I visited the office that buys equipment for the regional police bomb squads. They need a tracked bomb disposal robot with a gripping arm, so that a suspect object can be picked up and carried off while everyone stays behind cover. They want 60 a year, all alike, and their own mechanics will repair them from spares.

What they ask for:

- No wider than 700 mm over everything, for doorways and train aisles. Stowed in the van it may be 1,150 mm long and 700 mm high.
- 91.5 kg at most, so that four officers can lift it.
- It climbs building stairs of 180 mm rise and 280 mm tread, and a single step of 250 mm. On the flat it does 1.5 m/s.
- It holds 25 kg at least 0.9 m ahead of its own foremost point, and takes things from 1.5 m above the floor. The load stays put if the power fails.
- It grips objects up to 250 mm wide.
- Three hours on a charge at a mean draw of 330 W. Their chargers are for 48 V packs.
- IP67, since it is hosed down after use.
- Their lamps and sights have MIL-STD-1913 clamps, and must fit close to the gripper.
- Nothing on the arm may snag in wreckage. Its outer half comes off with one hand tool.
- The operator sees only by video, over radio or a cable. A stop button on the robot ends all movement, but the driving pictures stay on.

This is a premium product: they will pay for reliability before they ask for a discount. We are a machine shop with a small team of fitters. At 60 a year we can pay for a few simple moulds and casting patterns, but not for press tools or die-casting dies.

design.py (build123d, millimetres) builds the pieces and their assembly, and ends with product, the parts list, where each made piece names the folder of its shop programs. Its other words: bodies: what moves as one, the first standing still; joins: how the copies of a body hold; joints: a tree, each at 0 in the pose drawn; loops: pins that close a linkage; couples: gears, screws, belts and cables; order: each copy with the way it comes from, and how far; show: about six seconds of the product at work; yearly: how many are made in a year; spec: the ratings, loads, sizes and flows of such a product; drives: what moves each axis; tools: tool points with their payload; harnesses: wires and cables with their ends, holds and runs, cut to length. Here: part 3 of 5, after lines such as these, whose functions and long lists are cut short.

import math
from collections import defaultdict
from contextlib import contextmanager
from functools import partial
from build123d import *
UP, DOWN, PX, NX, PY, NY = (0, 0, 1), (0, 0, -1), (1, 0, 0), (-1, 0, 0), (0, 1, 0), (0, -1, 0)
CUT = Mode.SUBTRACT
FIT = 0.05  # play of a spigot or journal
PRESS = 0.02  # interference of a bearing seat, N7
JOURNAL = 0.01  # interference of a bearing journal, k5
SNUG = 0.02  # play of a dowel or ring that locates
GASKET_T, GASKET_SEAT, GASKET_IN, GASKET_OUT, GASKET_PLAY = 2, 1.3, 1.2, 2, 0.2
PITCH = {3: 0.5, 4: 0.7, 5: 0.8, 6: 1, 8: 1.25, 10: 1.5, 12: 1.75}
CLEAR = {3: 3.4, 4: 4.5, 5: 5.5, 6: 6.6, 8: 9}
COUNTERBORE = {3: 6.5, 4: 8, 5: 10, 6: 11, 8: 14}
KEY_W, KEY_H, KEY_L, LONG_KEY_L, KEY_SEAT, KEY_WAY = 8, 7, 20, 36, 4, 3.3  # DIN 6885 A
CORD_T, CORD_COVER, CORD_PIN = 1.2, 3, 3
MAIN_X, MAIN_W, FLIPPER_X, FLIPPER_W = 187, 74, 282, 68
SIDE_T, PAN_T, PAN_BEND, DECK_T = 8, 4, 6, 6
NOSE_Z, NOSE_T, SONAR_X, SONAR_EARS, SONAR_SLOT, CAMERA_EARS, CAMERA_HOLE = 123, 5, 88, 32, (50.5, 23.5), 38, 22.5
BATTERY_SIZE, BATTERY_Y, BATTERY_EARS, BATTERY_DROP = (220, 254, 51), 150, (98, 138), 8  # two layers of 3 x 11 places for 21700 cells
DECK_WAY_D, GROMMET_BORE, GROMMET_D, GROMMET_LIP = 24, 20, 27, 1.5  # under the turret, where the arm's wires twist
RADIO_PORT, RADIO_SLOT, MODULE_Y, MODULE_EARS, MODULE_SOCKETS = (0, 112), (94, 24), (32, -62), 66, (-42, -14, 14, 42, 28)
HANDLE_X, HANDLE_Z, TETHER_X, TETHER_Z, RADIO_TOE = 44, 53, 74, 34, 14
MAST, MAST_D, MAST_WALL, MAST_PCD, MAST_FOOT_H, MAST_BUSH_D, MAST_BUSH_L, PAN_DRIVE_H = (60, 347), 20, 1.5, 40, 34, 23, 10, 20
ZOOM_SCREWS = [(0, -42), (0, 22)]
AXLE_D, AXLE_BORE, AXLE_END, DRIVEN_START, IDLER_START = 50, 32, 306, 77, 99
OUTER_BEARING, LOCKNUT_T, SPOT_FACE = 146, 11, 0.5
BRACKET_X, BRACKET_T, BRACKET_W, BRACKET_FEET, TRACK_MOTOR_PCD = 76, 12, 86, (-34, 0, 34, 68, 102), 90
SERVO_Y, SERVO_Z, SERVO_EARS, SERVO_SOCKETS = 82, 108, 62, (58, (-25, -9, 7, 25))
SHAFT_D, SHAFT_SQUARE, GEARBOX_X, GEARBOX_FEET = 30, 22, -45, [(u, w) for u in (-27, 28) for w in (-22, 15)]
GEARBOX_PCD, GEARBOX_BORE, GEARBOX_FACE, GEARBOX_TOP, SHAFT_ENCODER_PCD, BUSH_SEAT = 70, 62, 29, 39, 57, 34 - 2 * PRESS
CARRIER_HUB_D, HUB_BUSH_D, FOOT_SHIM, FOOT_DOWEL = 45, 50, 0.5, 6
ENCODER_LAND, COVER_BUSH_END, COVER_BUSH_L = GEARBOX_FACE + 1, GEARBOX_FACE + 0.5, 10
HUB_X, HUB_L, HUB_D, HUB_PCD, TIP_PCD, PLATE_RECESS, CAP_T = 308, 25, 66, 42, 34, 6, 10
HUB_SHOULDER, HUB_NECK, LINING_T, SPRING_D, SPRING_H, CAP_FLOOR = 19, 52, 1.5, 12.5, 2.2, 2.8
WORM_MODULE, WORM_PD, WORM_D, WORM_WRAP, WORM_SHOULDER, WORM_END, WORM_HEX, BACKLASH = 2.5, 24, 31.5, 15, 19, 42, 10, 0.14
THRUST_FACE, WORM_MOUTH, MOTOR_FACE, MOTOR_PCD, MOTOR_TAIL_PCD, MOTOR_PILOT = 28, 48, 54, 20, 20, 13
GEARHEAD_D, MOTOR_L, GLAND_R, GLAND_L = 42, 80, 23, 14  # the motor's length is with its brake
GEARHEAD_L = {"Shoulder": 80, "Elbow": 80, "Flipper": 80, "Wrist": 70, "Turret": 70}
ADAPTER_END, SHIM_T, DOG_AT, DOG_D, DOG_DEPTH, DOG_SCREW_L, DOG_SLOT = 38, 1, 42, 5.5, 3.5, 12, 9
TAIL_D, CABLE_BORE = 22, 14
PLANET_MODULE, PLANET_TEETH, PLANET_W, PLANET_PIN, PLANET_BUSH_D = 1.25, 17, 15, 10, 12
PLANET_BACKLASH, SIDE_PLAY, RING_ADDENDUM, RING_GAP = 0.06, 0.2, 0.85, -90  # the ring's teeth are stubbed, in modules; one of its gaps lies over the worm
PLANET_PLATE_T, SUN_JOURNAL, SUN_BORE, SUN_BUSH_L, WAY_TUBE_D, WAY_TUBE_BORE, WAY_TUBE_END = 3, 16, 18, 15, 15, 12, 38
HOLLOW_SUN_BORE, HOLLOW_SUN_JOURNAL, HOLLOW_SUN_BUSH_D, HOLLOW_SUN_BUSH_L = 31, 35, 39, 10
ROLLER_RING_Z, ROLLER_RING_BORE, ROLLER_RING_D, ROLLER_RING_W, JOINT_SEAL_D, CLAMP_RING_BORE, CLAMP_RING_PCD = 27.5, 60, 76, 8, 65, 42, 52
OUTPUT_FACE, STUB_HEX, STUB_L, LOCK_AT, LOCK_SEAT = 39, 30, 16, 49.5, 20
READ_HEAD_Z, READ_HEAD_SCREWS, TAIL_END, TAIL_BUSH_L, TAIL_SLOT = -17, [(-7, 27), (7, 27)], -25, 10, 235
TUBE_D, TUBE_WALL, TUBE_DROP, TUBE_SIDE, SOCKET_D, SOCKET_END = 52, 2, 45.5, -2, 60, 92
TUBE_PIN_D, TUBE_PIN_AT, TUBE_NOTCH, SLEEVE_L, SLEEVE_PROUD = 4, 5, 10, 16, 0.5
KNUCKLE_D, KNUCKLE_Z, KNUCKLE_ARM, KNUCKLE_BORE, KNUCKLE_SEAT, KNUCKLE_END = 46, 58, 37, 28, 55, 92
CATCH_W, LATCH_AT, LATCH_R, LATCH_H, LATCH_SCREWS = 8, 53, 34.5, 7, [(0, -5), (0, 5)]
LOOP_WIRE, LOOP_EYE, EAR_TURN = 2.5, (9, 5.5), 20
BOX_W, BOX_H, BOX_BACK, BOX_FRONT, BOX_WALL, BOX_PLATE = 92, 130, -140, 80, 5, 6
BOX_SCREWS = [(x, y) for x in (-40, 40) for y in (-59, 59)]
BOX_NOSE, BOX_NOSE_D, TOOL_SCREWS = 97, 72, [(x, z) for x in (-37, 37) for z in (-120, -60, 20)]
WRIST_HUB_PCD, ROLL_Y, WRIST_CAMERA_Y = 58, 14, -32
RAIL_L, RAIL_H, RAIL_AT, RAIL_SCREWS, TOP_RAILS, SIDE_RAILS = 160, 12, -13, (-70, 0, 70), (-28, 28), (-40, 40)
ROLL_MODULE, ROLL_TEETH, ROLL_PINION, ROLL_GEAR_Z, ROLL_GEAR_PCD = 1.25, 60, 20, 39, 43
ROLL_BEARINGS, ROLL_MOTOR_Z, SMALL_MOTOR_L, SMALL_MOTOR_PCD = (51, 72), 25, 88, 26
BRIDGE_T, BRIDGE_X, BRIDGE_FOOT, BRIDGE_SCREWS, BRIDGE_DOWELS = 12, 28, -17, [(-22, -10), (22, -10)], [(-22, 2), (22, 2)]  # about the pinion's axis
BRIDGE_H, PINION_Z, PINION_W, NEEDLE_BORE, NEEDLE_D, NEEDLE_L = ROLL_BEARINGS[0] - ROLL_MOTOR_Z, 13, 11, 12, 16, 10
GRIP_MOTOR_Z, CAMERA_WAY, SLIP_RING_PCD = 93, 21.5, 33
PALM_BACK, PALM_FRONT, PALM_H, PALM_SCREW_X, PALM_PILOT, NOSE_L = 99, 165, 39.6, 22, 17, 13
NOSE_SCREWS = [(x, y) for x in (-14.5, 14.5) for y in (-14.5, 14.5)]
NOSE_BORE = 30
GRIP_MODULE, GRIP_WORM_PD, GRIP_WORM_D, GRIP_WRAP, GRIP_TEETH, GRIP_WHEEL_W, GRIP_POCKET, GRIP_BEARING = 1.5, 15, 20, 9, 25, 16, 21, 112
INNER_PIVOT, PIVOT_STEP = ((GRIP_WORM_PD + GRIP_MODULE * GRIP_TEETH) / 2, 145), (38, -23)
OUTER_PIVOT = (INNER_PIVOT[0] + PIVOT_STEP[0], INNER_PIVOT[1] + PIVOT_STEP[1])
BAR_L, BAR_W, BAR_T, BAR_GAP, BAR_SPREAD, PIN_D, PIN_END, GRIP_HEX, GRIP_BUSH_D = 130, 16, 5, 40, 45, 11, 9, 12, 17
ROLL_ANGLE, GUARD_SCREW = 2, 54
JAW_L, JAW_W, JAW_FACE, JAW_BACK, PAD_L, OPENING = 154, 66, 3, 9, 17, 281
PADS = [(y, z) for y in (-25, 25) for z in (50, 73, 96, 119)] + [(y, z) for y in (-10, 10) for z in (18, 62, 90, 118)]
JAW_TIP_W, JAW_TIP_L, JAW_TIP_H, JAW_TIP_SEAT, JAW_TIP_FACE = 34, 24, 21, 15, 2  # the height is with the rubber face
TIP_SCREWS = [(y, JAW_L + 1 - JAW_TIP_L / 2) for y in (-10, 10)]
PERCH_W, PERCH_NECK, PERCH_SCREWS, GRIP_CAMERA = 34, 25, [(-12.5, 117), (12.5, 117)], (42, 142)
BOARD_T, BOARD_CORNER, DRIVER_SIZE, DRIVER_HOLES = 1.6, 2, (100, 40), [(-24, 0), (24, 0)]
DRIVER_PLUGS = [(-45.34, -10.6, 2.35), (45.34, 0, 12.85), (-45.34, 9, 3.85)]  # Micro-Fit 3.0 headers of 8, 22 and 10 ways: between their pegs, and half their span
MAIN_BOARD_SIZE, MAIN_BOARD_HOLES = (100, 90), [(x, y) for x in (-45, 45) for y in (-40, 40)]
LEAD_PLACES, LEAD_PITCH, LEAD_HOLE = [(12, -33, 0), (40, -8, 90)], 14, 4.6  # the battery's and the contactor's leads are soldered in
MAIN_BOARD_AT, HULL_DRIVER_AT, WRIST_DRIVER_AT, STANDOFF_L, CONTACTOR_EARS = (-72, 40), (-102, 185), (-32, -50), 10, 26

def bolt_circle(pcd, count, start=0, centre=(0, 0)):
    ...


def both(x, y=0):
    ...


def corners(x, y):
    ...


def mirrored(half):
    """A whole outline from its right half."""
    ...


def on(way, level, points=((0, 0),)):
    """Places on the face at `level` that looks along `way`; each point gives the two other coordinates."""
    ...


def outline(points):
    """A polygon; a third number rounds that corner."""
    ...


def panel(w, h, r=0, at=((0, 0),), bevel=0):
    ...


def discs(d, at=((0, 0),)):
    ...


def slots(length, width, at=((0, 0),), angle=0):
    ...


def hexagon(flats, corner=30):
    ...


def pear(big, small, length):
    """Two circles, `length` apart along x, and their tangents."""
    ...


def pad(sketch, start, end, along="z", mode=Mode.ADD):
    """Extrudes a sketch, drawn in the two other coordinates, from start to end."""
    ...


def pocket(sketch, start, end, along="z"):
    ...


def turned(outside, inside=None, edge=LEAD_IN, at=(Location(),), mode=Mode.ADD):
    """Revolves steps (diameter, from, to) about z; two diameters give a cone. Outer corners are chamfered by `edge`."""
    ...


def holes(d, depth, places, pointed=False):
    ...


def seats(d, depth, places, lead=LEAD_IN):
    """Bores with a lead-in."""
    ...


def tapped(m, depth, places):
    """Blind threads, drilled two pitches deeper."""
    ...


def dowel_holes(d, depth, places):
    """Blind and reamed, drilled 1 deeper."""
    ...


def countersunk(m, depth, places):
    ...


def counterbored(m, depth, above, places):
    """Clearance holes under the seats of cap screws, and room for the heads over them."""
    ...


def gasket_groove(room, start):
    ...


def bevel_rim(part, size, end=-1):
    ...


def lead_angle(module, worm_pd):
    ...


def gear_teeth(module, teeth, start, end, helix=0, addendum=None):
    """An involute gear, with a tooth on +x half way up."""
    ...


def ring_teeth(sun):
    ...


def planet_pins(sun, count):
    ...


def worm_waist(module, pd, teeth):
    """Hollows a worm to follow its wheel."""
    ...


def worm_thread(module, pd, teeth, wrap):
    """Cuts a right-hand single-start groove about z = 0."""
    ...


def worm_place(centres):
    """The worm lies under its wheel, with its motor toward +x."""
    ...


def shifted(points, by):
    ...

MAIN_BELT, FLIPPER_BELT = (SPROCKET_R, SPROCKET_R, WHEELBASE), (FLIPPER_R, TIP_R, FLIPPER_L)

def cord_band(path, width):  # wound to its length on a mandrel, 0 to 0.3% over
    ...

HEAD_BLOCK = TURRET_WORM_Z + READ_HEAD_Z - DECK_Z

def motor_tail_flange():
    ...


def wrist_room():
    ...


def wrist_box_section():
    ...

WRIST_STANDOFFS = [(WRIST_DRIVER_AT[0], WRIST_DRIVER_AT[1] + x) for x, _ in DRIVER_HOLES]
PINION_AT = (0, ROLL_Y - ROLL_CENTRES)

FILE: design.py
def make_wrist_box():
    with BuildPart() as box:
        pad(wrist_box_section(), BOX_BACK, BOX_FRONT)
        tapped(4, 12, on(UP, BOX_FRONT, BOX_SCREWS) + on(DOWN, BOX_BACK, BOX_SCREWS))
        for start in (BOX_BACK, BOX_FRONT - GASKET_SEAT):
            gasket_groove(wrist_room(), start)
        seats(44, BOX_WALL, on(NX, -BOX_W / 2))
        countersunk(5, BOX_WALL, on(NX, -BOX_W / 2, bolt_circle(WRIST_HUB_PCD, 6)))
        holes(4, BOX_WALL, on(PY, BOX_H / 2, [(x, RAIL_AT + z) for x in TOP_RAILS for z in RAIL_SCREWS]))
        holes(4, BOX_WALL, on(PX, BOX_W / 2, [(y, RAIL_AT + z) for y in SIDE_RAILS for z in RAIL_SCREWS]))
        holes(4.2, BOX_WALL, on(PX, BOX_W / 2, WRIST_STANDOFFS))
        tapped(3, 7, on(NY, -BOX_H / 2, TOOL_SCREWS))
    return box.part


def rail_section():  # MIL-STD-1913
    return outline(mirrored([(10, 0), (10, 2.5), (7.8, 2.5), (7.8, RAIL_H - 6), (10.6, RAIL_H - 3.2), (10.6, RAIL_H - 2.7), (7.9, RAIL_H)]))


def make_rail():
    with BuildPart() as rail:
        pad(rail_section(), -RAIL_L / 2, RAIL_L / 2, "x")
        pocket(panel(5.25, 30, at=[(10 * k, 0) for k in range(-7, 8)]), RAIL_H - 3, RAIL_H)
        counterbored(4, 5, RAIL_H, on(UP, 5, [(x, 0) for x in RAIL_SCREWS]))
    return rail.part


def make_wrist_hub():
    with BuildPart() as hub:
        turned([(44 - FIT, 0, BOX_WALL), (70, BOX_WALL, STUB_L)], [(STUB_HEX + 0.5, 0, STUB_L)])
        pocket(hexagon(STUB_HEX), 0, STUB_L)
        holes(5, STUB_L - BOX_WALL, on(UP, STUB_L, bolt_circle(WRIST_HUB_PCD, 6, 30)))
        holes(CLEAR[5], 22, on(PX, 35, [(0, LOCK_AT - OUTPUT_FACE)]))
        pocket(panel(10, 40, at=[(38, 0)]), BOX_WALL, STUB_L)
    return hub.part


def make_wrist_front():
    land, flange, face = ROLL_BEARINGS[0], BOX_FRONT + BOX_PLATE / 2, BOX_FRONT + BOX_PLATE
    with BuildPart() as plate:
        pad(panel(BOX_W, BOX_H, 6), BOX_FRONT, flange)
        loft([Pos(0, 0, flange) * panel(BOX_W, BOX_H, 6), Pos(0, ROLL_Y, BOX_NOSE) * panel(BOX_NOSE_D, BOX_NOSE_D, BOX_NOSE_D / 2 - 2)], ruled=True)
        pad(discs(75, [(0, ROLL_Y)]), land, BOX_FRONT)
        # The pinion's outer bearing and its motor's bracket are located here, in the set-up that bores the spindle's seat
        pad(outline(mirrored([(BRIDGE_X, PINION_AT[1] + BRIDGE_FOOT, 4), (37, ROLL_Y - 5.5)])), land, BOX_FRONT)
        seats(NEEDLE_D - PRESS, NEEDLE_L + 1, on(DOWN, land, [PINION_AT]))
        tapped(4, 11, on(DOWN, land, shifted(BRIDGE_SCREWS, PINION_AT)))
        dowel_holes(4 - PRESS, 5, on(DOWN, land, shifted(BRIDGE_DOWELS, PINION_AT)))
        holes(60, face, on(UP, face, [(0, ROLL_Y)]))
        seats(65 - PRESS, 7, on(DOWN, land, [(0, ROLL_Y)]))  # N7, for two 6810 bearings
        seats(65 - PRESS, face - ROLL_BEARINGS[1], on(UP, face, [(0, ROLL_Y)]))
        holes(67, BOX_NOSE - face, on(UP, BOX_NOSE, [(0, ROLL_Y)]))
        counterbored(4, BOX_PLATE / 2, BOX_NOSE - flange, on(UP, flange, BOX_SCREWS))
    return plate.part


def make_wrist_back():
    with BuildPart() as plate:
        pad(panel(BOX_W, BOX_H, 6), -BOX_PLATE, 0)
        pad(discs(42, [(0, ROLL_Y)]), -46, -BOX_PLATE)
        bevel_rim(plate, 2, 0)
        holes(24, 40, on(UP, 0, [(0, ROLL_Y)]))
        tapped(3, 7, on(UP, 0, bolt_circle(SLIP_RING_PCD, 3, 90, (0, ROLL_Y))))
        holes(3, BOX_PLATE, on(UP, 0, shifted(READ_HEAD_SCREWS, (0, ROLL_Y))))
        holes(12, BOX_PLATE, on(UP, 0, [(0, WRIST_CAMERA_Y)]))
        holes(CLEAR[4], BOX_PLATE, on(UP, 0, BOX_SCREWS))
    return plate.part


def make_roll_spindle():
    back, shoulder, flange = ROLL_BEARINGS[0], ROLL_BEARINGS[1] + 7, BOX_FRONT + BOX_PLATE + 1
    with BuildPart() as spindle:
        turned([(50 + JOURNAL, back, shoulder), (55, shoulder, flange), (64, flange, PALM_BACK), (PALM_PILOT - FIT, PALM_BACK, PALM_BACK + 2)], [(36, back, GRIP_MOTOR_Z), (14, GRIP_MOTOR_Z, PALM_BACK + 2)])
        tapped(4, 10, on(DOWN, back, bolt_circle(ROLL_GEAR_PCD, 4, 45)))
        tapped(6, 13, on(UP, PALM_BACK, both(PALM_SCREW_X)))
        countersunk(3, PALM_BACK - GRIP_MOTOR_Z, on(UP, PALM_BACK, bolt_circle(SMALL_MOTOR_PCD, 4, 45)))
        holes(4.5, PALM_BACK - back, on(UP, PALM_BACK, [(0, CAMERA_WAY)]))
    return spindle.part


def make_roll_gear():
    hub = ROLL_BEARINGS[0] - ROLL_GEAR_Z
    with BuildPart() as gear:
        gear_teeth(ROLL_MODULE, ROLL_TEETH, 0, 10)
        turned([(54, 10, hub), (36 - FIT, hub, hub + 3)], edge=0)
        holes(33, hub + 3, on(DOWN, 0))
        holes(CLEAR[4], hub, on(DOWN, 0, bolt_circle(ROLL_GEAR_PCD, 4, 45) + [(0, CAMERA_WAY)]))
    return gear.part


PINION_JOURNALS = (2.5, BRIDGE_T + 0.3), (BRIDGE_H - 0.3, BRIDGE_H + NEEDLE_L)


def make_roll_pinion():  # between two needle bearings, so that the motor's hexagon passes only torque
    inner, outer = PINION_JOURNALS
    with BuildPart() as pinion:
        turned([(NEEDLE_BORE, *inner), (NEEDLE_D + 2, inner[1], outer[0]), (NEEDLE_BORE, *outer)], edge=0.3)
        gear_teeth(ROLL_MODULE, ROLL_PINION, PINION_Z, PINION_Z + PINION_W)
        holes(8.5, 9.5 - inner[0], on(DOWN, inner[0]))
        holes(6.2, outer[1], on(UP, outer[1]))
        pocket(hexagon(6), 0, outer[1])
    return pinion.part


def make_roll_bracket():  # a bridge over the pinion
    with BuildPart() as bracket:
        pad(outline(mirrored([(BRIDGE_X, BRIDGE_FOOT, 4), (BRIDGE_X, 7, 4), (13, 15, 4)])), 0, BRIDGE_H)
        pocket(panel(32, 60), BRIDGE_T, BRIDGE_H)
        holes(14, BRIDGE_T, on(DOWN, 0))
        seats(NEEDLE_D - PRESS, NEEDLE_L, on(UP, BRIDGE_T))
        countersunk(3, BRIDGE_T, on(UP, BRIDGE_T, bolt_circle(SMALL_MOTOR_PCD, 4, 45)))
        holes(CLEAR[4], BRIDGE_H, on(DOWN, 0, BRIDGE_SCREWS))
        dowel_holes(4 + SNUG, 6, on(UP, BRIDGE_H, BRIDGE_DOWELS))
    return bracket.part


def rotor_stub(play=0):
    with BuildSketch() as stub:
        Circle(5 + play)
        add(panel(12, 4, at=[(0, 6 + play)]), mode=CUT)
    return stub.sketch


def make_slip_ring_arm():  # turns the slip ring and the roll encoder's ring with the grip motor
    end = GRIP_MOTOR_Z - SMALL_MOTOR_L - BOX_BACK - 12
    with BuildPart() as arm:
        motor_tail_flange()
        pad(panel(10, 6, at=[(0, -9)]), 0, end - 9)
        turned([(25, end - 11, end - 9), (TAIL_D - 0.2, end - 9, end)], edge=0)
        pocket(rotor_stub(0.15), end - 6.2, end)
        holes(6, 11, on(UP, end))
    return arm.part


PALM_SHOULDER = OUTER_PIVOT[1] + 9


def palm_profile():
    x, z = OUTER_PIVOT
    return outline(mirrored([(32, PALM_BACK), (x + 9, z - 9, 6), (x + 9, PALM_SHOULDER, 8), (38, PALM_SHOULDER, 7), (38, PALM_FRONT, 12)]))


def make_wheel_guard():  # shuts the palm's slot over a worm wheel, grease in and dirt out
    room, half = GRIP_MODULE * (GRIP_TEETH + 2) + 2.5, GRIP_WHEEL_W / 2 + 0.4
    with BuildPart() as guard:
        pad(discs(room + 4, [INNER_PIVOT]) + panel(20, 6, at=[(GUARD_SCREW - 6, PALM_SHOULDER)]), -half - 2.5, half + 2.5, "y")
        pocket(discs(room, [INNER_PIVOT]), -half, half, "y")
        pocket(palm_profile() + panel(PALM_H + 0.2, 100, at=[(0, PALM_FRONT)]), -PALM_H, PALM_H, "y")
        holes(CLEAR[3], 3, on(UP, PALM_SHOULDER + 3, [(GUARD_SCREW, 0)]))
    return guard.part

def make_palm():
    x, z = OUTER_PIVOT
    with BuildPart() as palm:
        pad(palm_profile(), -PALM_H / 2, PALM_H / 2, "y")
        tapped(3, 7, on(UP, PALM_SHOULDER, both(GUARD_SCREW)))
        pocket(panel(102, GRIP_WHEEL_W + 0.4, 6.5), INNER_PIVOT[1] - GRIP_POCKET, PALM_FRONT)
        seats(PALM_PILOT, GRIP_BEARING - PALM_BACK, on(DOWN, PALM_BACK))
        holes(19, 6, on(UP, GRIP_BEARING))  # for the lip seal
        holes(28.5, PALM_FRONT - GRIP_BEARING - 8, on(UP, PALM_FRONT))
        holes(28, 8, on(UP, GRIP_BEARING + 8))  # H7, for the 7001 A bearing that takes the worm's thrust as the jaws open
        seats(GRIP_BUSH_D, PALM_H, on(PY, PALM_H / 2, both(*INNER_PIVOT)))
        seats(PIN_D, PALM_H, on(PY, PALM_H / 2, both(x, z)))
        counterbored(6, 9, 20, on(UP, PALM_BACK + 9, both(PALM_SCREW_X)))
        tapped(4, 9, on(UP, PALM_FRONT, NOSE_SCREWS))
        tapped(3, 6, on(PY, PALM_H / 2, PERCH_SCREWS))
    return palm.part


def make_palm_nose():
    with BuildPart() as nose:
        pad(panel(PALM_H, PALM_H, 3), 0, NOSE_L)
        seats(NOSE_BORE, 9, on(DOWN, 0))  # H7: it slides over the 7200 B bearing that takes the worm's thrust in a grip
        holes(22, 10, on(DOWN, 0))
        countersunk(4, NOSE_L, on(UP, NOSE_L, NOSE_SCREWS))
    return nose.part


GRIP_WORM_BACK, *GRIP_JOURNALS = (z - INNER_PIVOT[1] for z in (PALM_BACK + 3.5, GRIP_BEARING + 8, PALM_FRONT))


def grip_worm_blank():
    first, second = GRIP_JOURNALS
    with BuildPart() as blank:
        turned([(12 + JOURNAL, GRIP_WORM_BACK, first), (14, first, -GRIP_WRAP), (GRIP_WORM_D, -GRIP_WRAP, GRIP_WRAP), (14, GRIP_WRAP, second), (10 + JOURNAL, second, second + 9)], edge=0.3)
        holes(6.2, 14, on(DOWN, GRIP_WORM_BACK), pointed=True)
    return blank.part


def make_grip_worm():
    with BuildPart() as worm:
        add(grip_worm_blank())
        worm_waist(GRIP_MODULE, GRIP_WORM_PD, GRIP_TEETH)
        worm_thread(GRIP_MODULE, GRIP_WORM_PD, GRIP_TEETH, GRIP_WRAP)
        pocket(hexagon(6), GRIP_WORM_BACK, GRIP_WORM_BACK + 11)
    return worm.part


def make_grip_wheel():
    with BuildPart() as wheel:
        gear_teeth(GRIP_MODULE, GRIP_TEETH, -GRIP_WHEEL_W / 2, GRIP_WHEEL_W / 2, lead_angle(GRIP_MODULE, GRIP_WORM_PD))
        holes(GRIP_HEX + 0.2, GRIP_WHEEL_W, on(UP, GRIP_WHEEL_W / 2))
        pocket(hexagon(GRIP_HEX + FIT), -GRIP_WHEEL_W / 2, GRIP_WHEEL_W / 2)
    return wheel.part


def make_grip_shaft():
    end = BAR_GAP / 2 + BAR_T
    with BuildPart() as shaft:
        pad(hexagon(GRIP_HEX - FIT, 0), -end, end)
        tapped(6, 10, on(UP, end) + on(DOWN, -end))
    return shaft.part


def make_grip_bush():
    length = (BAR_GAP - GRIP_WHEEL_W) / 2
    with BuildPart() as bush:
        turned([(GRIP_BUSH_D - FIT, 0, length)], [(GRIP_HEX + 0.2, 0, length)], edge=0.3)
        pocket(hexagon(GRIP_HEX + FIT), 0, length)
    return bush.part


def make_inner_bar():
    with BuildPart() as bar:
        pad(pear(13, BAR_W / 2, BAR_L), 0, BAR_T)
        holes(GRIP_HEX + 0.2, BAR_T, on(UP, BAR_T))
        pocket(hexagon(GRIP_HEX + FIT), 0, BAR_T)
        seats(PIN_END, BAR_T, on(UP, BAR_T, [(BAR_L, 0)]) + on(DOWN, 0, [(BAR_L, 0)]), 0.3)
    return bar.part


def make_outer_bar():
    with BuildPart() as bar:
        pad(pear(BAR_W / 2, BAR_W / 2, BAR_L), 0, BAR_T)
        seats(PIN_END, BAR_T, on(UP, BAR_T, [(0, 0), (BAR_L, 0)]) + on(DOWN, 0, [(0, 0), (BAR_L, 0)]), 0.3)
    return bar.part


def make_pivot_pin():
    shoulder, end = BAR_GAP / 2, BAR_GAP / 2 + BAR_T - 0.2
    with BuildPart() as pin:
        turned([(PIN_END - 0.03, -end, -shoulder), (PIN_D - FIT, -shoulder, shoulder), (PIN_END - 0.03, shoulder, end)], edge=0.3)
        tapped(6, 12, on(UP, end) + on(DOWN, -end))
    return pin.part


def make_jaw():
    """About the inner bar's pin: x outward, z forward."""
    x, z = PIVOT_STEP
    neck = PALM_H / 2
    with BuildPart() as jaw:
        pad(outline(mirrored([(neck, 0), (neck, 22, 9), (JAW_W / 2, 42), (JAW_W / 2, 124), (JAW_TIP_W / 2, JAW_L - 6, 9), (JAW_TIP_W / 2, JAW_L)])), JAW_FACE, JAW_BACK, "x")
        with BuildSketch(mode=Mode.PRIVATE) as heel:
            Circle(BAR_W / 2)
            add(outline([(0, 0), (JAW_BACK, 0), (JAW_BACK, 18), (JAW_FACE, 18), (JAW_FACE, 2)]))
            add(discs(BAR_W, [PIVOT_STEP]))
            add(slots(math.hypot(x, z), 5, [(x / 2, z / 2)], math.degrees(math.atan2(z, x))))  # web
            offset(amount=5.5)
            offset(amount=-5.5)
        pad(heel.sketch, -neck, neck, "y")
        pad(outline([(-4, -6.5), (x - 4, z - 6.5), (x + 7.5, z + 2), (JAW_BACK + 2, JAW_L - 2), (JAW_FACE + 1, JAW_L - 2), (JAW_FACE + 1, 0)]), -4, 4, "y")  # rib
        pad(panel(48, 5, at=[(0, 35)]), JAW_FACE - 13, JAW_FACE, "x")  # ledge
        seats(PIN_D, PALM_H, on(PY, neck, [(0, 0), PIVOT_STEP]))
        holes(3, JAW_BACK - JAW_FACE, on(NX, JAW_FACE, PADS + TIP_SCREWS))
    return jaw.part


def make_jaw_tip():  # it stands over the pads, and pinches what is small; the pads hold what is large
    with BuildPart() as tip:
        pad(panel(JAW_TIP_W, JAW_TIP_L, 2), 0, JAW_TIP_H - JAW_TIP_FACE)
        bevel_rim(tip, 1)
        counterbored(3, JAW_TIP_SEAT, JAW_TIP_H, on(UP, JAW_TIP_SEAT, [(y, 0) for y, _ in TIP_SCREWS]))
    return tip.part


def make_jaw_tip_face():  # cut from sheet and glued on; the tip's screws stay in reach
    with BuildPart() as face:
        pad(panel(JAW_TIP_W - 2, JAW_TIP_L - 2, 1), 0, JAW_TIP_FACE)
        holes(COUNTERBORE[3], JAW_TIP_FACE, on(UP, JAW_TIP_FACE, [(y, 0) for y, _ in TIP_SCREWS]))
    return face.part


def make_camera_perch():  # its sloping hood covers the camera's lead
    level, back = GRIP_CAMERA
    foot, heel, hood = PALM_H / 2, PERCH_SCREWS[0][1] - 6, PALM_BACK + 0.3
    with BuildPart() as channel:  # milled from the palm's side
        pad(outline([(foot - 1, hood - 1), (27, hood - 1), (40, 122), (40, back), (foot - 1, back)]), -9, 9, "x")
        pad(panel(12, 80, 4, [(0, back - 44)]), foot - 2, 41, "y", Mode.INTERSECT)
    with BuildPart() as perch:
        pad(outline([(foot, heel), (foot + 4, heel), (foot + 4, back - 4, 3.5), (level + 14, back - 4), (level + 14, back), (foot, back)]), -PERCH_W / 2, PERCH_W / 2, "x")
        pocket(panel(10, 20, at=both(PERCH_NECK / 2 + 5, back)), foot, level + 14, "y")  # clears the inner bars
        pad(outline([(foot, hood), (30, hood), (42.5, 122), (42.5, back), (foot, back)]), -8, 8, "x")
        add(channel.part, mode=CUT)
        countersunk(3, 4, on(PY, foot + 4, PERCH_SCREWS))
        holes(CLEAR[3], 4, on(UP, back, both(6, level + 8)))
        holes(11, 9, on(UP, back, [(0, level - 8)]))  # round the camera's lead
    return perch.part


def board(size, fixings, pegs=(), peg_d=3):
    with BuildPart() as card:
        pad(panel(*size, BOARD_CORNER), 0, BOARD_T)
        holes(3.2, BOARD_T, on(UP, BOARD_T, fixings))
        if pegs:
            holes(peg_d, BOARD_T, on(UP, BOARD_T, pegs))
    return card.part


def make_driver_board():
    return board(DRIVER_SIZE, DRIVER_HOLES, [(x, y + way * half) for x, y, half in DRIVER_PLUGS for way in (-1, 1)])


def make_power_board():
    return board(MAIN_BOARD_SIZE, MAIN_BOARD_HOLES, [at for x, y, angle in LEAD_PLACES for at in bolt_circle(LEAD_PITCH, 2, angle, (x, y))], LEAD_HOLE)


def make_control_board():
    return board(MAIN_BOARD_SIZE, MAIN_BOARD_HOLES)


# ---------------------------------------------------------------- Bought parts

BOUGHT, SHAPES = {}, {}


def buy(name, sold_as, shape, **more):
    BOUGHT[name], SHAPES[name] = {"bought": sold_as, **more}, shape
    return name


def threads(d, depth, places, pitch=None, male=False):
    return [{"male": male, "d": d, "pitch": pitch or PITCH[d], "from": list(at.position), "to": list((at * Pos(0, 0, -depth)).position)} for at in places]


def ring(bore, outside, width, edge=0):
    with BuildPart() as part:
        turned([(outside, 0, width)], [(bore, 0, width)], edge)
    return part.part


def socket_screw(kind, m, length):
    keys = {"Cap": (2.5, 3, 4, 5, 6), "Set": (1.5, 2, 2.5, 3, 4)}.get(kind, (2, 2.5, 3, 4, 5))
    size = (3, 4, 5, 6, 8).index(m)
    shank = [((m - PITCH[m], m), -length, PITCH[m] / 2 - length), (m, PITCH[m] / 2 - length, -0.62 * m if kind == "Countersunk" else 0)]
    top = {"Cap": m, "Button": 0.55 * m}.get(kind, 0)
    with BuildPart() as part:
        turned(shank + {"Cap": [((5.5, 7, 8.5, 10, 13)[size], 0, m)], "Countersunk": [((m, 2.24 * m), -0.62 * m, 0)]}.get(kind, []), edge=0)
        if kind == "Button":
            r = (5.7, 7.6, 9.5, 10.5, 14)[size] / 2
            with BuildSketch(Plane.XZ):
                with BuildLine():
                    Polyline((0.4 * m, top), (0, top), (0, 0), (r, 0), (r, 0.15 * top))
                    RadiusArc((0.4 * m, top), (r, 0.15 * top), 1.1 * m)
                make_face()
            revolve(axis=Axis.Z)
        pocket(hexagon(keys[size]), top - 0.4 * m, top)
    return part.part


def screw(kind, m, length):
    """Class 10.9, zinc-plated. Each goes in with medium locking compound, which also seals a thread that runs through a wall."""
    standard = {"Cap": "ISO4762", "Button": "ISO7380", "Countersunk": "ISO10642", "Set": "ISO4026"}[kind]
    return buy(f"{kind} screw M{m}x{length}", f"{standard} M{m}x{length}", lambda: socket_screw(kind, m, length), finish="zinc steel", material="bolt steel 23MnB4")


def bearing(name, sold_as, bore, outside, width, grams):
    split = bore + 0.32 * (outside - bore)
    buy(f"{name} inner", sold_as, lambda: ring(bore, split, width), grams=round(0.4 * grams), finish="steel")
    buy(f"{name} outer", sold_as, lambda: ring(split + 0.16, outside, width), grams=round(0.6 * grams), finish="steel")


def lip_seal(bore, outside, width):
    return buy(f"Lip seal {bore}", f"radial shaft seal {bore} x {outside} x {width}, double lip", lambda: ring(bore - 0.4, outside + 0.2, width), material="rubber NBR", finish="black rubber", grams=round(bore * width / 16))


def o_ring(bore, cord):
    def shape():
        with BuildPart() as part:
            Torus((bore + cord) / 2, cord / 2)
        return part.part
    return buy(f"O-ring {bore}", f"ORING {bore}x{cord}", shape, material="rubber NBR", finish="black rubber")


def cable_bung(hole, bore, length=8):
    return buy(f"Cable bung {hole:.0f}", f"split rubber cable seal for a hole of {hole}, {length} long, bore {bore}, gel-lined", lambda: ring(bore, hole + min(hole / 10, 1.8), length),
               material="rubber NBR", finish="black rubber")


def unit(*steps, hexagons=(), blocks=(), bores=()):
    """A bought unit's outside: steps about z, hexagons (flats, from, to), blocks (sketch, from, to) and holes (diameter, depth, places)."""
    def shape():
        with BuildPart() as part:
            if steps:
                turned(list(steps), edge=0)
            for flats, start, end in hexagons:
                pad(hexagon(flats), start, end)
            for sketch, start, end in blocks:
                pad(sketch(), start, end)
            for hole in bores:
                holes(*hole)
        return part.part
    return shape


def buy_unit(name, sold_as, grams, *steps, tapping=(), stud=None, finish="black paint", bores=(), **form):
    listed = [t for tap in tapping for t in threads(*tap)] + (threads(*stud, male=True) if stud else [])
    buy(name, sold_as, unit(*steps, bores=[tap[:3] for tap in tapping] + list(bores), **form), grams=grams, finish=finish, threads=listed)


def block(w, h, start, end, r=1, at=((0, 0),)):
    return lambda: panel(w, h, r, at), start, end


def posts(d, at, start, end):
    return lambda: discs(d, at), start, end


def parallel_key(length):
    with BuildPart() as key:
        pad(slots(length, KEY_W, angle=90), -KEY_SEAT, KEY_H - KEY_SEAT, "x")
    return key.part


def dowel(d, length):
    return buy(f"Dowel {d}x{length}", f"ISO2338 {d}x{length}", unit(((0.8 * d, d), 0, d / 10), (d, d / 10, length - d / 10), ((d, 0.8 * d), length - d / 10, length)))


def tie_mount():
    with BuildPart() as mount:
        pad(panel(12.5, 12.5, 1), 0, 1.5)
        pad(panel(8, 4), 1.5, 4.5)
        pocket(panel(4, 6), 1.5, 3.2)
    return mount.part


def carrying_handle():
    with BuildPart() as handle:
        with BuildLine(Plane.XY.offset(10)):
            FilletPolyline((-HANDLE_X, 0), (-HANDLE_X, -36), (HANDLE_X, -36), (HANDLE_X, 0), radius=12)
        with BuildSketch(Plane((-HANDLE_X, 0, 10), z_dir=PY)):
            Circle(3.5)
        sweep()
        pad(panel(18, 12, 3, both(HANDLE_X - 4)), 0, 15)
        holes(4, 9, on(DOWN, 0, both(HANDLE_X - 4)))
    return handle.part


def latch_body():
    """A foot, a channel, and the lever that lies in it."""
    with BuildPart() as latch:
        pad(panel(11, 18, 1, [(0.5, 0)]), 0, LATCH_H)
        pad(outline([(6, 0), (37, 0), (37, LATCH_H + 3), (12, LATCH_H + 3), (6, 4)]), -13, 13, "y")
        pocket(panel(31, 23, at=[(21.5, 0)]), 1.5, LATCH_H + 3)
        pad(panel(14, 17.5, 2, [(26, 0)]), 1.5, LATCH_H)
        pad(outline([(12, -9, 8.5), (62, -9, 3), (62, 9, 3), (12, 9, 8.5)]), LATCH_H, LATCH_H + 3)
        lever = latch.faces().filter_by(Plane.XY).group_by(Axis.Z)[-1].sort_by(SortBy.AREA)[-1].edges()
        chamfer(lever, 1.2)
        pad(discs(8.4, [LOOP_EYE]) - discs(LOOP_WIRE + FIT, [LOOP_EYE]), -3, 3, "y")
        countersunk(3, LATCH_H, on(UP, LATCH_H, LATCH_SCREWS))
    return latch.part


def latch_loop():
    """It reaches over the catch ring, and draws that against the knuckle."""
    eye, level = LOOP_EYE
    reach = KNUCKLE_END + CATCH_W - LATCH_AT + LOOP_WIRE / 2
    half = [(eye, 10, level), (reach, 10, level), (reach, 10, -level)]
    with BuildPart() as loop:
        with BuildLine() as path:
            FilletPolyline((eye, 0, level), *half, *((x, -y, z) for x, y, z in reversed(half)), (eye, -0.1, level), radius=3)
        with BuildSketch(Plane((eye, 0, level), z_dir=PY)):
            Circle(LOOP_WIRE / 2)
        sweep(path=path.wire())
    return loop.part


def shoulder_camera():
    """Looks along -x; z runs away from the post."""
    with BuildPart() as camera:
        pad(panel(50, 72, bevel=2), 0, 40)
        bevel_rim(camera, 1.5)
        turned([(19, 0, 2), ((15, 11), 2, 4)], edge=0, at=on(NX, -25, [(19, 20)]))
        holes(22, 0.6, on(NX, -25, [(-19, 20)]))
        holes(3, 8, on(DOWN, 0, bolt_circle(22, 2, 90)))
    return camera.part


bearing("Bearing 6002", "ball bearing 6002-2RS, 15 x 32 x 9", 15, 32, 9, 30)
bearing("Bearing 6010", "ball bearing 6010-2RS, 50 x 80 x 16", 50, 80, 16, 260)
bearing("Bearing 6810", "ball bearing 6810-2RS, 50 x 65 x 7", 50, 65, 7, 52)
bearing("Bearing 7001", "angular contact ball bearing 7001 A-2RS, 12 x 28 x 8", 12, 28, 8, 22)
bearing("Bearing 7200", "angular contact ball bearing 7200 B-2RS, 10 x 30 x 9", 10, 30, 9, 32)
bearing("Joint bearing", "sealed full-complement crossed roller bearing CRBS608, 60 x 76 x 8", ROLLER_RING_BORE, ROLLER_RING_D, ROLLER_RING_W, 94)
bearing("Turret bearing", "full-complement crossed roller bearing CRB6013, 60 x 90 x 13", 60, 90, 13, 330)
WORM_BEARING = "needle roller and thrust roller bearing NKXR15, 15 x 24 x 23, thrust rings 28"
buy("Worm bearing inner", WORM_BEARING, lambda: ring(15.03, 28, 2.75, 0.3), grams=9, finish="steel")
buy_unit("Worm bearing outer", WORM_BEARING, 33, (28, 2.8, 9), (24, 9, 23), bores=[(15.04, 23, on(UP, 23))], finish="steel")
buy("Tail bush", "steel-backed PTFE plain bush 22 x 25 x 10", lambda: ring(TAIL_D, 25, TAIL_BUSH_L, 0.3), grams=8, finish="steel")
for name, bore, outside, length, grams in (("Planet bush", PLANET_PIN, PLANET_BUSH_D, PLANET_W, 4), ("Sun bush", SUN_JOURNAL, SUN_BORE, SUN_BUSH_L, 6),
                                           ("Hollow sun bush", HOLLOW_SUN_JOURNAL, HOLLOW_SUN_BUSH_D, HOLLOW_SUN_BUSH_L, 17)):
    buy(name, f"steel-backed PTFE plain bush {bore} x {outside} x {length}", partial(ring, bore + FIT, outside, length, 0.3), grams=grams, finish="steel")
buy("Planet pin", "hardened and ground dowel ISO 8734 10 x 26", unit(((9, PLANET_PIN), 0, 1), (PLANET_PIN, 1, 25), ((PLANET_PIN, 9), 25, 26)), material="bearing steel 100Cr6", finish="steel")
buy("Quad ring", "four-lipped rotary seal 65 x 1.78", lambda: ring(JOINT_SEAL_D - 0.3, JOINT_SEAL_D + 3.3, 1.8), material="rubber NBR", finish="black rubber")
buy_unit("Flanged bush", "steel-backed PTFE flanged bush 45 x 50 x 16, flange 58", 55, (58, -2.5, 0), (HUB_BUSH_D, 0, 13.5), bores=[(CARRIER_HUB_D + FIT, 16, on(UP, 13.5))], finish="steel")
for name, length in (("Key", KEY_L), ("Long key", LONG_KEY_L)):
    buy(name, f"parallel key DIN 6885 A 8 x 7 x {length}", partial(parallel_key, length), material="steel C45")
buy("Shim", "shim ring 26 x 31.8 x 1, chosen from 0.2 to 1.8 in steps of 0.05", lambda: ring(26, 31.8, SHIM_T), material="spring steel")
buy("Needle bearing", "drawn cup needle roller bearing HK1210, 12 x 16 x 10", lambda: ring(NEEDLE_BORE + 0.03, NEEDLE_D, NEEDLE_L, 0.3), grams=5, finish="steel")
buy("Clutch lining", "sintered bronze friction ring 52.4 x 66 x 1.5, dry friction 0.35", lambda: ring(HUB_NECK + 0.4, HUB_D - 0.2, LINING_T), material="sintered bronze", finish="bronze")
buy("Disc springs", "three nested disc springs DIN 2093 A 12.5, 2.4 high free, 2 kN at 2.2", lambda: ring(6.2, SPRING_D, SPRING_H), material="stainless spring steel 301", finish="stainless steel")
buy_unit("Dog screw", "set screw with dog point ISO 4028 M8 x 12, 45H", 3, (DOG_D - FIT, -DOG_SCREW_L, -8), (8, -8, 0), stud=(8, 8, on(UP, 0)), bores=[(4, 3, on(UP, 0))], finish="blackened steel")
buy("Shaft bush", "steel-backed PTFE plain bush 30 x 34 x 30, PV 1.8 MPa m/s dry", lambda: ring(SHAFT_D + 0.1, 34, 30, 0.3), grams=46, finish="steel")
buy("Cover bush", f"steel-backed PTFE plain bush 30 x 34 x {COVER_BUSH_L}", lambda: ring(SHAFT_D + 0.1, 34, COVER_BUSH_L, 0.3), grams=15, finish="steel")
buy("Thrust washer", "polymer thrust washer 30 x 48 x 1.5", lambda: ring(SHAFT_D + 0.3, 48, 1.5), material="acetal (POM)", finish="dark grey plastic")
buy("End washer M8", "large washer ISO 7094 M8, 9 x 28 x 3", lambda: ring(9, 28, 3), material="stainless steel 304")
buy("End washer M6", "large washer ISO 7093 M6, 6.4 x 18 x 1.6", lambda: ring(6.4, 18, 1.6), material="stainless steel 304")
buy("Washer M6", "ISO7089 M6", lambda: ring(6.4, 12, 1.6), material="stainless steel 304", finish="stainless steel")
buy("Nut M8", "ISO7040 M8", unit((12, 6.8, 9.2), hexagons=[(13, 0, 6.8)], bores=[(8, 10, on(DOWN, 0))]))
buy("Standoff", f"STANDOFF M3x{STANDOFF_L}", lambda: ring(3, 4.2, STANDOFF_L))
buy("Tapping screw", "TAPPING 2.9x9.5", unit(((0.6, 2.9), -9.5, -7.2), (2.9, -7.2, 0), (5.5, 0, 1.4), ((5.5, 3.6), 1.4, 2.4)))
buy("Grommet", f"open rubber grommet for a hole of {DECK_WAY_D} in plate of {DECK_T}, bore {GROMMET_BORE}",
    unit((GROMMET_D, -DECK_T - GROMMET_LIP, -DECK_T), (DECK_WAY_D, -DECK_T, 0), (GROMMET_D, 0, GROMMET_LIP), bores=[(GROMMET_BORE, DECK_T + 2 * GROMMET_LIP, on(UP, GROMMET_LIP))]),
    material="rubber NBR", finish="black rubber")
buy("Tube seal", "rubber hose 40 x 48, cut 16 long", lambda: ring(40, TUBE_D - 2 * TUBE_WALL + 0.6, SLEEVE_L), material="rubber EPDM", finish="black rubber")
for name, path, width in (("Main cords", MAIN_BELT, MAIN_W), ("Flipper cords", FLIPPER_BELT, FLIPPER_W)):
    buy(name, f"endless rubberised aramid cord band, {width - 2 * CORD_COVER} x {CORD_T}, 600 N a mm of width", partial(cord_band, path, width), material="rubber CR", finish="black rubber")
buy("Camera window", "coated glass disc 43.6 x 3", unit((43.6, 0, 3)), material="glass", finish="#151515 plastic")
buy_unit("Locknut", "prevailing-torque bearing locknut FU10, M50 x 1.5, sizes of KM10", 130, (59, 0, 1.5), (70, 1.5, LOCKNUT_T), tapping=[(AXLE_D, LOCKNUT_T, on(DOWN, 0), 1.5)],
         bores=[(6, LOCKNUT_T, on(DOWN, 0, bolt_circle(70, 4)))], finish="blackened steel")

GEARMOTOR = "sealed brushless motor 48 V {} W, {} x {} with Hall sensors and holding brake, on a {} planetary head {} x {}, {}:1, {} N m and {} peak, hardened 12 mm shaft"
for use, grams, watts, body, kind, rating in (("Shoulder", 1000, 250, 36, "three-stage heavy-duty", (100, 12.5, 19)), ("Elbow", 1000, 250, 36, "three-stage heavy-duty", (66, 8, 13)),
                                              ("Flipper", 1000, 250, 36, "three-stage heavy-duty", (74, 8.5, 14)), ("Wrist", 780, 200, 30, "three-stage", (43, 4, 6.5)),
                                              ("Turret", 780, 200, 30, "three-stage", (81, 10, 20))):
    sold_as, tail = GEARMOTOR.format(watts, body, MOTOR_L, kind, GEARHEAD_D, GEARHEAD_L[use], *rating), GEARHEAD_L[use] + MOTOR_L
    buy_unit(f"{use} motor", sold_as, grams, (MOTOR_PILOT, -2, 0), (GEARHEAD_D, 0, GEARHEAD_L[use]), (body, GEARHEAD_L[use], tail), finish="steel",
             blocks=[block(8, 10, tail - GLAND_L, tail, 2, [(0, GLAND_R - 5)])] * (body > 30),
             tapping=[(4, 9, on(DOWN, 0, bolt_circle(MOTOR_PCD, 4, 45))), (3, 7, on(UP, tail, bolt_circle(MOTOR_TAIL_PCD, 2)))],
             bores=[(10 + FIT, 5, on(DOWN, -2)), (14 + FIT, 3 + FIT, on(DOWN, 3))])  # the output bearing shuts in the shaft's collar
    buy_unit(f"{use} motor shaft", sold_as, 17, (12, -11, -2 - FIT), (10, -2 - FIT, 3), (14, 3, 6), hexagons=[(WORM_HEX - FIT, -23.5, -11)], finish="steel")
SMALL_GEARMOTOR = "brushless motor 48 V 60 W with planetary head 32 mm, 200:1, 11 N m and 15 peak, Hall sensors and holding brake"
buy_unit("Hand motor", SMALL_GEARMOTOR, 330, (14, -2, 0), (32, 0, SMALL_MOTOR_L), finish="steel",
         tapping=[(3, 8, on(DOWN, 0, bolt_circle(SMALL_MOTOR_PCD, 4, 45))), (3, 7, on(UP, SMALL_MOTOR_L, bolt_circle(MOTOR_TAIL_PCD, 2)))])
buy_unit("Hand motor shaft", SMALL_GEARMOTOR, 5, (8, -9, -2), hexagons=[(6 - FIT, -20, -9)], finish="steel")
TRACK_GEARMOTOR = "brushless servo gearmotor 80 mm, 48 V 750 W, 3000 rpm, right-angle planetary 14:1, with encoder and spring brake"
buy_unit("Track motor", TRACK_GEARMOTOR, 3900, (60 - FIT, 0, 3), blocks=[block(80, 80, -80, 0, 4), block(112, 76, -78, -2, 2, [(-94, 0)]), block(32, 60, -70, -10, 2, [(-162, 0)])],
         tapping=[(6, 12, on(UP, 0, bolt_circle(TRACK_MOTOR_PCD, 4, 45)))])
buy_unit("Track motor shaft", TRACK_GEARMOTOR, 70, (25, 3, 14), (18.98, 14, 29.5), blocks=[block(6, 6, 15, 29, 0.2, [(9, 0)])], tapping=[(8, 20, on(UP, 29.5))], finish="steel")
buy_unit("Track drive", "brushless servo drive 48 V 20 A, 50 A peak, CAN, with brake output and a 12 V enable input that cuts bridge and brake", 380, blocks=[block(136, 72, 0, 3), block(112, 72, 3, 28),
         block(6, 10, 6, 26, 0.5, [(SERVO_SOCKETS[0] - 3, y) for y in SERVO_SOCKETS[1]])], bores=[(CLEAR[4], 3, on(DOWN, 0, both(SERVO_EARS)))])
buy_unit("Contactor", "sealed DC contactor 48 V 100 A, 12 V coil", 190, (38, 3, 50), blocks=[block(64, 16, 0, 3, 7), posts(10, [(0, -10), (0, 10)], 50, 54), posts(5, [(0, -10), (0, 10)], 54, 62)], finish="black plastic",
         bores=[(CLEAR[5], 3, on(DOWN, 0, both(CONTACTOR_EARS)))])
buy("Nut M5", "ISO7040 M5", unit((7.2, 4.7, 6.2), hexagons=[(8, 0, 4.7)], bores=[(5, 7, on(DOWN, 0))]))
buy_unit("Battery", "lithium-ion battery pack 13S5P of 21700 cells, 48 V 25 Ah, with protection board, thermistors and 40 A fuse", 5400, finish="#23508c plastic",
         blocks=[block(*BATTERY_SIZE[:2], -BATTERY_DROP, BATTERY_SIZE[2] - BATTERY_DROP, 4), block(16, 2 * BATTERY_EARS[1] + 14, 0, 3, 4, both(BATTERY_EARS[0])),
                 block(60, 40, 3, 41, 2, [(30, -BATTERY_SIZE[1] / 2)])], bores=[(CLEAR[5], 3, on(DOWN, 0, corners(*BATTERY_EARS)))])
SHAFT_ENCODER, RING_ENCODER = "hollow-shaft absolute encoder, 30 mm bore, 5 V, RS-485", "magnetic absolute ring encoder, 22 mm bore, 5 V, RS-485"
buy_unit("Shaft encoder", SHAFT_ENCODER, 35, (44, 0, 10.5), blocks=[block(SHAFT_ENCODER_PCD + 8, 16, 0, 3, 7)], finish="black plastic",
         bores=[(36.5, 11, on(DOWN, 0)), (CLEAR[3], 3, on(DOWN, 0, bolt_circle(SHAFT_ENCODER_PCD, 2)))])
buy("Shaft encoder rotor", SHAFT_ENCODER, lambda: ring(SHAFT_D + FIT, 36, 10), grams=12)
buy_unit("Read head", RING_ENCODER, 5, blocks=[block(24, 12.5, 0, 5.5, 2, [(0, 24.75)])], bores=[(CLEAR[3], 5.5, on(DOWN, 0, READ_HEAD_SCREWS)), (6, 3.5, on(UP, 5.5, READ_HEAD_SCREWS))], finish="green plastic")
buy("Encoder ring", RING_ENCODER, lambda: ring(TAIL_D, 36, 4), grams=14, finish="blackened steel")
SLIP_RING = "capsule slip ring 22 mm, 16 ways, 60 V 3 A"
buy_unit("Slip ring", SLIP_RING, 35, (22, -28, 0), (42, 0, 2.5), (22, 2.5, 10), bores=[(CLEAR[3], 2.5, on(DOWN, 0, bolt_circle(SLIP_RING_PCD, 3, 90)))], finish="black plastic")

buy_unit("Slip ring rotor", SLIP_RING, 1, blocks=[(rotor_stub, 10, 18)], finish="black plastic")
buy_unit("Hull camera", "sealed 960P drive camera, 5 V 1 W", 60, (28, -20, 0), (22, 0, 8), ((22, 16), 8, 9), blocks=[block(86, 14, -10, 0, 5)], tapping=[(3, 8.5, on(UP, 0, both(CAMERA_EARS)))], finish="#c8c8c8 plastic")
buy_unit("Sonar", "sealed ultrasonic range sensor, 5 V 0.1 W", 35, blocks=[block(74, 28, -12, 0, 4), (lambda: slots(50, 23), 0, 7), posts(20, both(13.5), 7, 13)],
         tapping=[(3, 8, on(UP, 0, both(SONAR_EARS)))], bores=[(15, 4, on(UP, 13, both(13.5)))], finish="#55575a paint")
buy("Shoulder camera", "sealed 960P camera with lamp, 5 V 3 W", shoulder_camera, grams=190, finish="#484a4c paint", threads=threads(3, 8, on(DOWN, 0, bolt_circle(22, 2, 90))))
buy_unit("Grip camera", "sealed 960P cube camera, 5 V 1 W", 45, (24, 26, 32), blocks=[block(30, 30, 0, 26, 2)], tapping=[(3, 6, on(DOWN, 0, both(6, 8)))], finish="#2a2b2c paint")
buy_unit("Wrist camera", "sealed 960P flush camera, M12 x 1, 5 V 1 W", 15, (12, -16, 0), (16, 0, 3), stud=(12, 16, on(UP, 0), 1))
buy_unit("Zoom camera", "1080P block camera, 20x optical zoom, 12 V 4 W", 260, blocks=[block(40, 90, 4, 58, 7, [(0, -9)]), posts(12, ZOOM_SCREWS, 0, 4)], tapping=[(3, 8, on(DOWN, 0, ZOOM_SCREWS))])
for name, sold_as, grams, sockets in (
        ("Radio", "COFDM video radio with telemetry modem, 12 V 10 W", 300, [block(8, 18, 24, 28, 0.5, [(MODULE_SOCKETS[3], 0)]), block(6, 12, 11, 17, 0.5, [(x, 30) for x in (-14, 0, 14)])]),
        ("Video encoder", "six-channel video encoder with Ethernet switch and RS-485 pan port, 12 V 6 W", 260, [block(10, 22, 24, 28, 0.5, [(x, 0) for x in MODULE_SOCKETS])])):
    buy_unit(name, sold_as, grams, blocks=[block(142, 60, 0, 2), block(120, 60, 2, 24), *sockets], bores=[(CLEAR[3], 2, on(DOWN, 0, both(MODULE_EARS)))], finish="aluminium")
PAN_DRIVE = "hollow-shaft worm actuator, 20 mm bore, 12 V 3 W, with driver and encoder, RS-485, 1 N m and 2 peak"
buy_unit("Pan drive", PAN_DRIVE, 110, blocks=[block(46, 46, -PAN_DRIVE_H, 0, 5, [(0, -2.5)])], tapping=[(4, 8, on(UP, 0, bolt_circle(MAST_PCD, 3, -90)))],
         bores=[(26 + FIT, PAN_DRIVE_H, on(UP, 0)), (30 + FIT, 6 + FIT, on(UP, -7))])
buy_unit("Pan drive hub", PAN_DRIVE, 25, (26, -PAN_DRIVE_H, -13), (30, -13, -7), (26, -7, -0.5), bores=[(MAST_D + 0.2, PAN_DRIVE_H, on(UP, 0))], finish="steel")
buy("Mast bush", "polymer plain bush 20 x 23 x 10", lambda: ring(MAST_D + 0.2, MAST_BUSH_D, MAST_BUSH_L, 0.3), material="acetal (POM)", finish="black plastic")
buy("Tie mount", "self-adhesive cable tie mount 12.5 x 12.5", tie_mount, material="PA6", finish="white plastic")
buy_unit("Aerial", "glass-fibre stud-mount aerial 19 x 290, with lead", 110, (10, -8, 0), (19, 0, 290), stud=(10, 8, on(UP, 0)), finish="black plastic")
buy_unit("Whip aerial", "stud-mount whip aerial 392, with lead", 45, (10, -8, 0), (14, 0, 43), (7, 43, 63), (3.5, 63, 380), (5.5, 380, 392), stud=(10, 8, on(UP, 0)), finish="black plastic")
buy_unit("Stop button", "emergency stop button 22 mm, latching, IP67, 60 V 3 A", 45, (22, -34, 0), (28, 0, 2), (24, 2, 6), (33, 6, 20), ((33, 29), 20, 22), stud=(22, 16, on(UP, 0), 1), finish="#c8202c plastic")
buy_unit("Power button", "latching push button 19 mm, IP67, 60 V 3 A", 25, (19, -30, 0), (22, 0, 2), (15, 2, 3), stud=(19, 16, on(UP, 0), 1), finish="stainless steel")
buy_unit("Vent", "membrane breather plug M8, IP67", 6, (8, -8, 0), hexagons=[(14, 0, 6)], stud=(8, 8, on(UP, 0)), finish="stainless steel")
for name, use in (("Tether socket", "Ethernet"), ("Charge socket", "charging, 60 V 10 A")):
    buy_unit(name, f"sealed circular socket 16 mm, IP67, {use}", 30, (16, -18, 0), (22, 3, 16), hexagons=[(28, 0, 3)], stud=(16, 16, on(UP, 0), 1), finish="#55575a paint")
buy_unit("Plug holder", "stowage receptacle 16 mm for a bayonet plug, closed, without contacts", 20, (16, -14, 0), (22, 3, 16), hexagons=[(28, 0, 3)], stud=(16, 14, on(UP, 0), 1), finish="#55575a paint")
buy_unit("Blanking plug", "sealed bayonet plug with blanked back shell", 70, (28, 5, 24), (24, 24, 58), (26, 58, 64), (20, 64, 88), (17, 88, 96), bores=[(22, 11, on(DOWN, 5))], finish="#6a6c6e paint")
for d in (16, 19, 22):
    buy_unit(f"Panel nut M{d}", f"panel nut M{d} x 1", 5, hexagons=[(d + 4, 0, 4)], tapping=[(d, 4, on(DOWN, 0), 1)], finish="steel")
buy("Handle", "sprung folding case handle, 88 mm", carrying_handle, grams=55, finish="black paint", threads=threads(4, 9, on(DOWN, 0, both(HANDLE_X - 4))))
LATCH = "stainless adjustable draw latch with wire loop, 67 mm"
buy("Latch", LATCH, latch_body, grams=30, finish="#6a6c6e paint")
buy("Latch loop", LATCH, latch_loop, grams=5, finish="stainless steel")
buy_unit("Jaw pad", "hollow rubber buffer 11 x 17 with M3 stud", 2, (3, -5, 0), (11, 0, PAD_L), bores=[(6, 6, on(UP, PAD_L))], stud=(3, 5, on(UP, 0)), finish="black rubber")


# ---------------------------------------------------------------- Assembly, in the order of the work

PLACES, BODIES = defaultdict(list), defaultdict(list, hull=[])
JOINS, JOINTS, COUPLES, LOOPS, DRIVES, ORDER = [], [], [], [], [], []
BENCH = [ORDER]
SEALANT = "glue"  # liquid gasket between faces that screws hold, and on screws through a sealed wall: it parts again when they are undone
STRETCHED = "opened"  # an O-ring, rolled over its spigot


class Site:
    """A frame on one body. Places and ways are given in it."""

    def __init__(self, body, at=Location()):
        self.body, self.at = body, at

    def __mul__(self, at):
        return Site(self.body, self.at * at)

    def of(self, body):
        return Site(body, self.at)

    def point(self, x=0, y=0, z=0):
        return [round(v, 3) for v in (self.at * Pos(x, y, z)).position]

    def way(self, way):
        return [round(v, 6) for v in (self.at * Pos(*way)).position - self.at.position]

    def step(self, names, way=UP, travel=60, lift=None, then=(), **more):
        """`lift` is a second move, out of the housing, and `then` holds further ones."""
        first = self.way([v * travel for v in way])
        move = {} if "in_place" in more else {"path": [first, *map(self.way, (lift, *then))]} if lift else {"from": self.way(way), "travel": travel}
        BENCH[-1].append({"put": names, **(move if BENCH[-1] else {}), **more})

    def copy(self, piece, at=Location()):
        PLACES[piece].append(self.at * at)
        BODIES[self.body].append(f"{piece}-{len(PLACES[piece])}")
        return BODIES[self.body][-1]

    def put(self, piece, z=0, way=UP, travel=60, join=(), **more):
        name = self.copy(piece, z if isinstance(z, Location) else Pos(0, 0, z))
        self.step([name], way, travel, **more)
        JOINS.extend([name, other, join[0]] for other in join[1:])
        return name

    def fix(self, piece, places, travel=None, join=(), lift=None):
        """Screws and the like: each comes along its own axis."""
        names = [self.copy(piece, at) for at in places]
        (self * places[0]).step(names, UP, travel or float(piece.rpartition("x")[2]) + 2, lift)
        JOINS.extend([name, other, join[0]] for name in names for other in join[1:])
        return names

    def bearing(self, kind, z, way, shaft_body, housing, travel=60, **more):
        inner, outer = self.of(shaft_body).copy(f"{kind} inner", Pos(0, 0, z)), self.copy(f"{kind} outer", Pos(0, 0, z))
        self.step([inner, outer], way, travel, **more)
        if housing:
            JOINS.append([outer, housing, "press"])
        return inner

    def hinge(self, name, moves, axis=UP, **more):
        JOINTS.append({"name": name, "type": "hinge", "on": self.body, "moves": moves, "at": self.point(), "axis": self.way(axis), **more})
        return self.of(moves)

    @contextmanager
    def aside(self, name, way=UP, travel=60, **more):
        """What is put meanwhile is built on the bench, and then goes in as one."""
        BENCH[-1].append({"group": name, "steps": []})
        BENCH.append(BENCH[-1][-1]["steps"])
        yield
        BENCH.pop()
        self.step([f"@{name}"], way, travel, **more)


def where(copy):
    piece, _, number = copy.rpartition("-")
    return Site(next(body for body, copies in BODIES.items() if copy in copies), PLACES[piece][int(number) - 1])


def pressed(shaft, *rings):
    JOINS.extend([inner, shaft, "press"] for inner in rings)


def drive(joint, by, rated, peak, speed):
    """At the joint. A greased worm passes on 45% of its gearmotor's work, and locks at rest; a planetary stage passes on 96%."""
    DRIVES.append({"joint": joint, "by": by, "rated": rated, "peak": peak, "speed": speed, "brake": True})


def mesh(follows, driver, ratio, *between):
    COUPLES.append({"follows": follows, "drive": driver, "ratio": ratio, "between": list(between)})


def belted(follows, driver, track, *between):
    COUPLES.append({"follows": follows, "drive": driver, "between": list(between), "belt": track})


def pinion_angle(gear_angle, toward, teeth, pinion_teeth):
    return toward + 180 + (180 - (gear_angle - toward) * teeth) / pinion_teeth


ACROSS, FLIP = Plane.YZ.location, Rot(180, 0, 0)  # z to the robot's left; upside down
LOOK_FORWARD, LOOK_BACK = Plane.XZ.location, Rot(0, 0, 180) * Plane.XZ.location
hull = Site("hull")


def standoffs(site, places, sheet):
    names = [site.copy("Standoff", at * FLIP) for at in places]
    (site * places[0]).step(names, UP, 15)
    JOINS.extend([name, sheet, "press"] for name in names)  # self-clinching and blind


def stick_mount(site, at, face, along, wall, **more):
    """A tie mount on the face that looks along `face`, for wires that run `along`."""
    return site.put("Tie mount", Plane(at, along, face).location, face, 8, join=("glue", wall), **more)


def fit_board(site, piece, fixings, fastener, travel=130):
    card = site.put(piece, 0, UP, travel)
    site.fix(fastener, on(UP, BOARD_T, fixings), 12)
    return card


def raised_head(site):
    site.put("Read head block")
    site.put("Read head", HEAD_BLOCK)
    site.fix(screw("Cap", 3, 20), on(UP, HEAD_BLOCK + 2, READ_HEAD_SCREWS))


def motor_pair(site, motor, shaft_site):
    pair = [site.copy(motor), shaft_site.copy(f"{motor} shaft")]
    site.step(pair, UP, 40)
    return pair


def worm_site(gearbox, teeth):
    return gearbox * worm_place((WORM_PD + WORM_MODULE * teeth) / 2)


def worm_drive(gearbox, case, joint, piece, motor, teeth, wheel_angle, clock=0):
    """Worm, bearings and motor go in first."""
    site = worm_site(gearbox, teeth)
    rotor = site.hinge(f"{joint} worm", f"{joint} worm") * Rot(0, 0, -(wheel_angle + 90) * teeth)
    (site * FLIP).bearing("Worm bearing", WORM_SHOULDER, DOWN, rotor.body, None, 140)
    worm = rotor.put(piece, 0, UP, 140)
    with site.aside(f"{joint} carrier", UP, 80):
        site.bearing("Worm bearing", WORM_SHOULDER, DOWN, rotor.body, site.put("Bearing carrier"), 30)
    site.put("Shim", ADAPTER_END - SHIM_T, UP, 80)
    with site.aside(f"{joint} motor", UP, 80):
        adapter = site.put("Motor adapter")
        pair = motor_pair(site * Pos(0, 0, MOTOR_FACE) * Rot(0, 0, clock), motor, rotor * Pos(0, 0, MOTOR_FACE))
        JOINS.append([adapter, pair[0], SEALANT])
        site.fix(screw("Cap", 4, 12), on(DOWN, WORM_MOUTH, bolt_circle(MOTOR_PCD, 4, 45)), 35)
    site.fix("Dog screw", on(NY, DOG_DEPTH - 18 - DOG_SCREW_L, [(0, DOG_AT)]), 25, (SEALANT, case))
    return worm, pair


def planet_stage(gearbox, out, joint, angle, teeth, count):
    """The sun's site and its angle, and the planets' sites on the carrier `out`, which stands at `angle`: all in mesh with the ring."""
    planets = []
    for k, pin in enumerate(planet_pins(teeth, count), 1):
        toward = angle + 360 * (k - 0.5) / count
        spin = toward + (RING_GAP - toward) * ring_teeth(teeth) / PLANET_TEETH
        planets.append((out * Pos(*pin)).hinge(f"{joint} planet {k}", f"{joint} planet {k}") * Rot(0, 0, spin - angle))
    turn = pinion_angle(spin, toward + 180, PLANET_TEETH, teeth)
    return gearbox.hinge(f"{joint} sun", f"{joint} sun") * Rot(0, 0, turn), turn, planets


def bushed_planet(site, z):
    with site.aside(site.body, DOWN, 30):
        gear = site.put("Planet", z)
        site.put("Planet bush", z, UP, 20, ("press", gear))
    return gear


def gear_train(joint, sense, wheel_teeth, sun_teeth, worm, wheel, sun, planets, annulus):
    """`sense` is the way the carrier turns in the ring as the joint moves."""
    for k, planet in enumerate(planets, 1):
        mesh(f"{joint} planet {k}", joint, -sense * ring_teeth(sun_teeth) / PLANET_TEETH, planet, annulus)
    mesh(f"{joint} sun", joint, sense * (1 + ring_teeth(sun_teeth) / sun_teeth), sun, planets[0])
    mesh(f"{joint} worm", f"{joint} sun", -wheel_teeth, worm, wheel)


def winding_in(gearbox, teeth):
    """A wheel follows its own helix as it goes in over the worm."""
    return {"lead": math.pi * teeth * WORM_PD, "at": gearbox.point()}
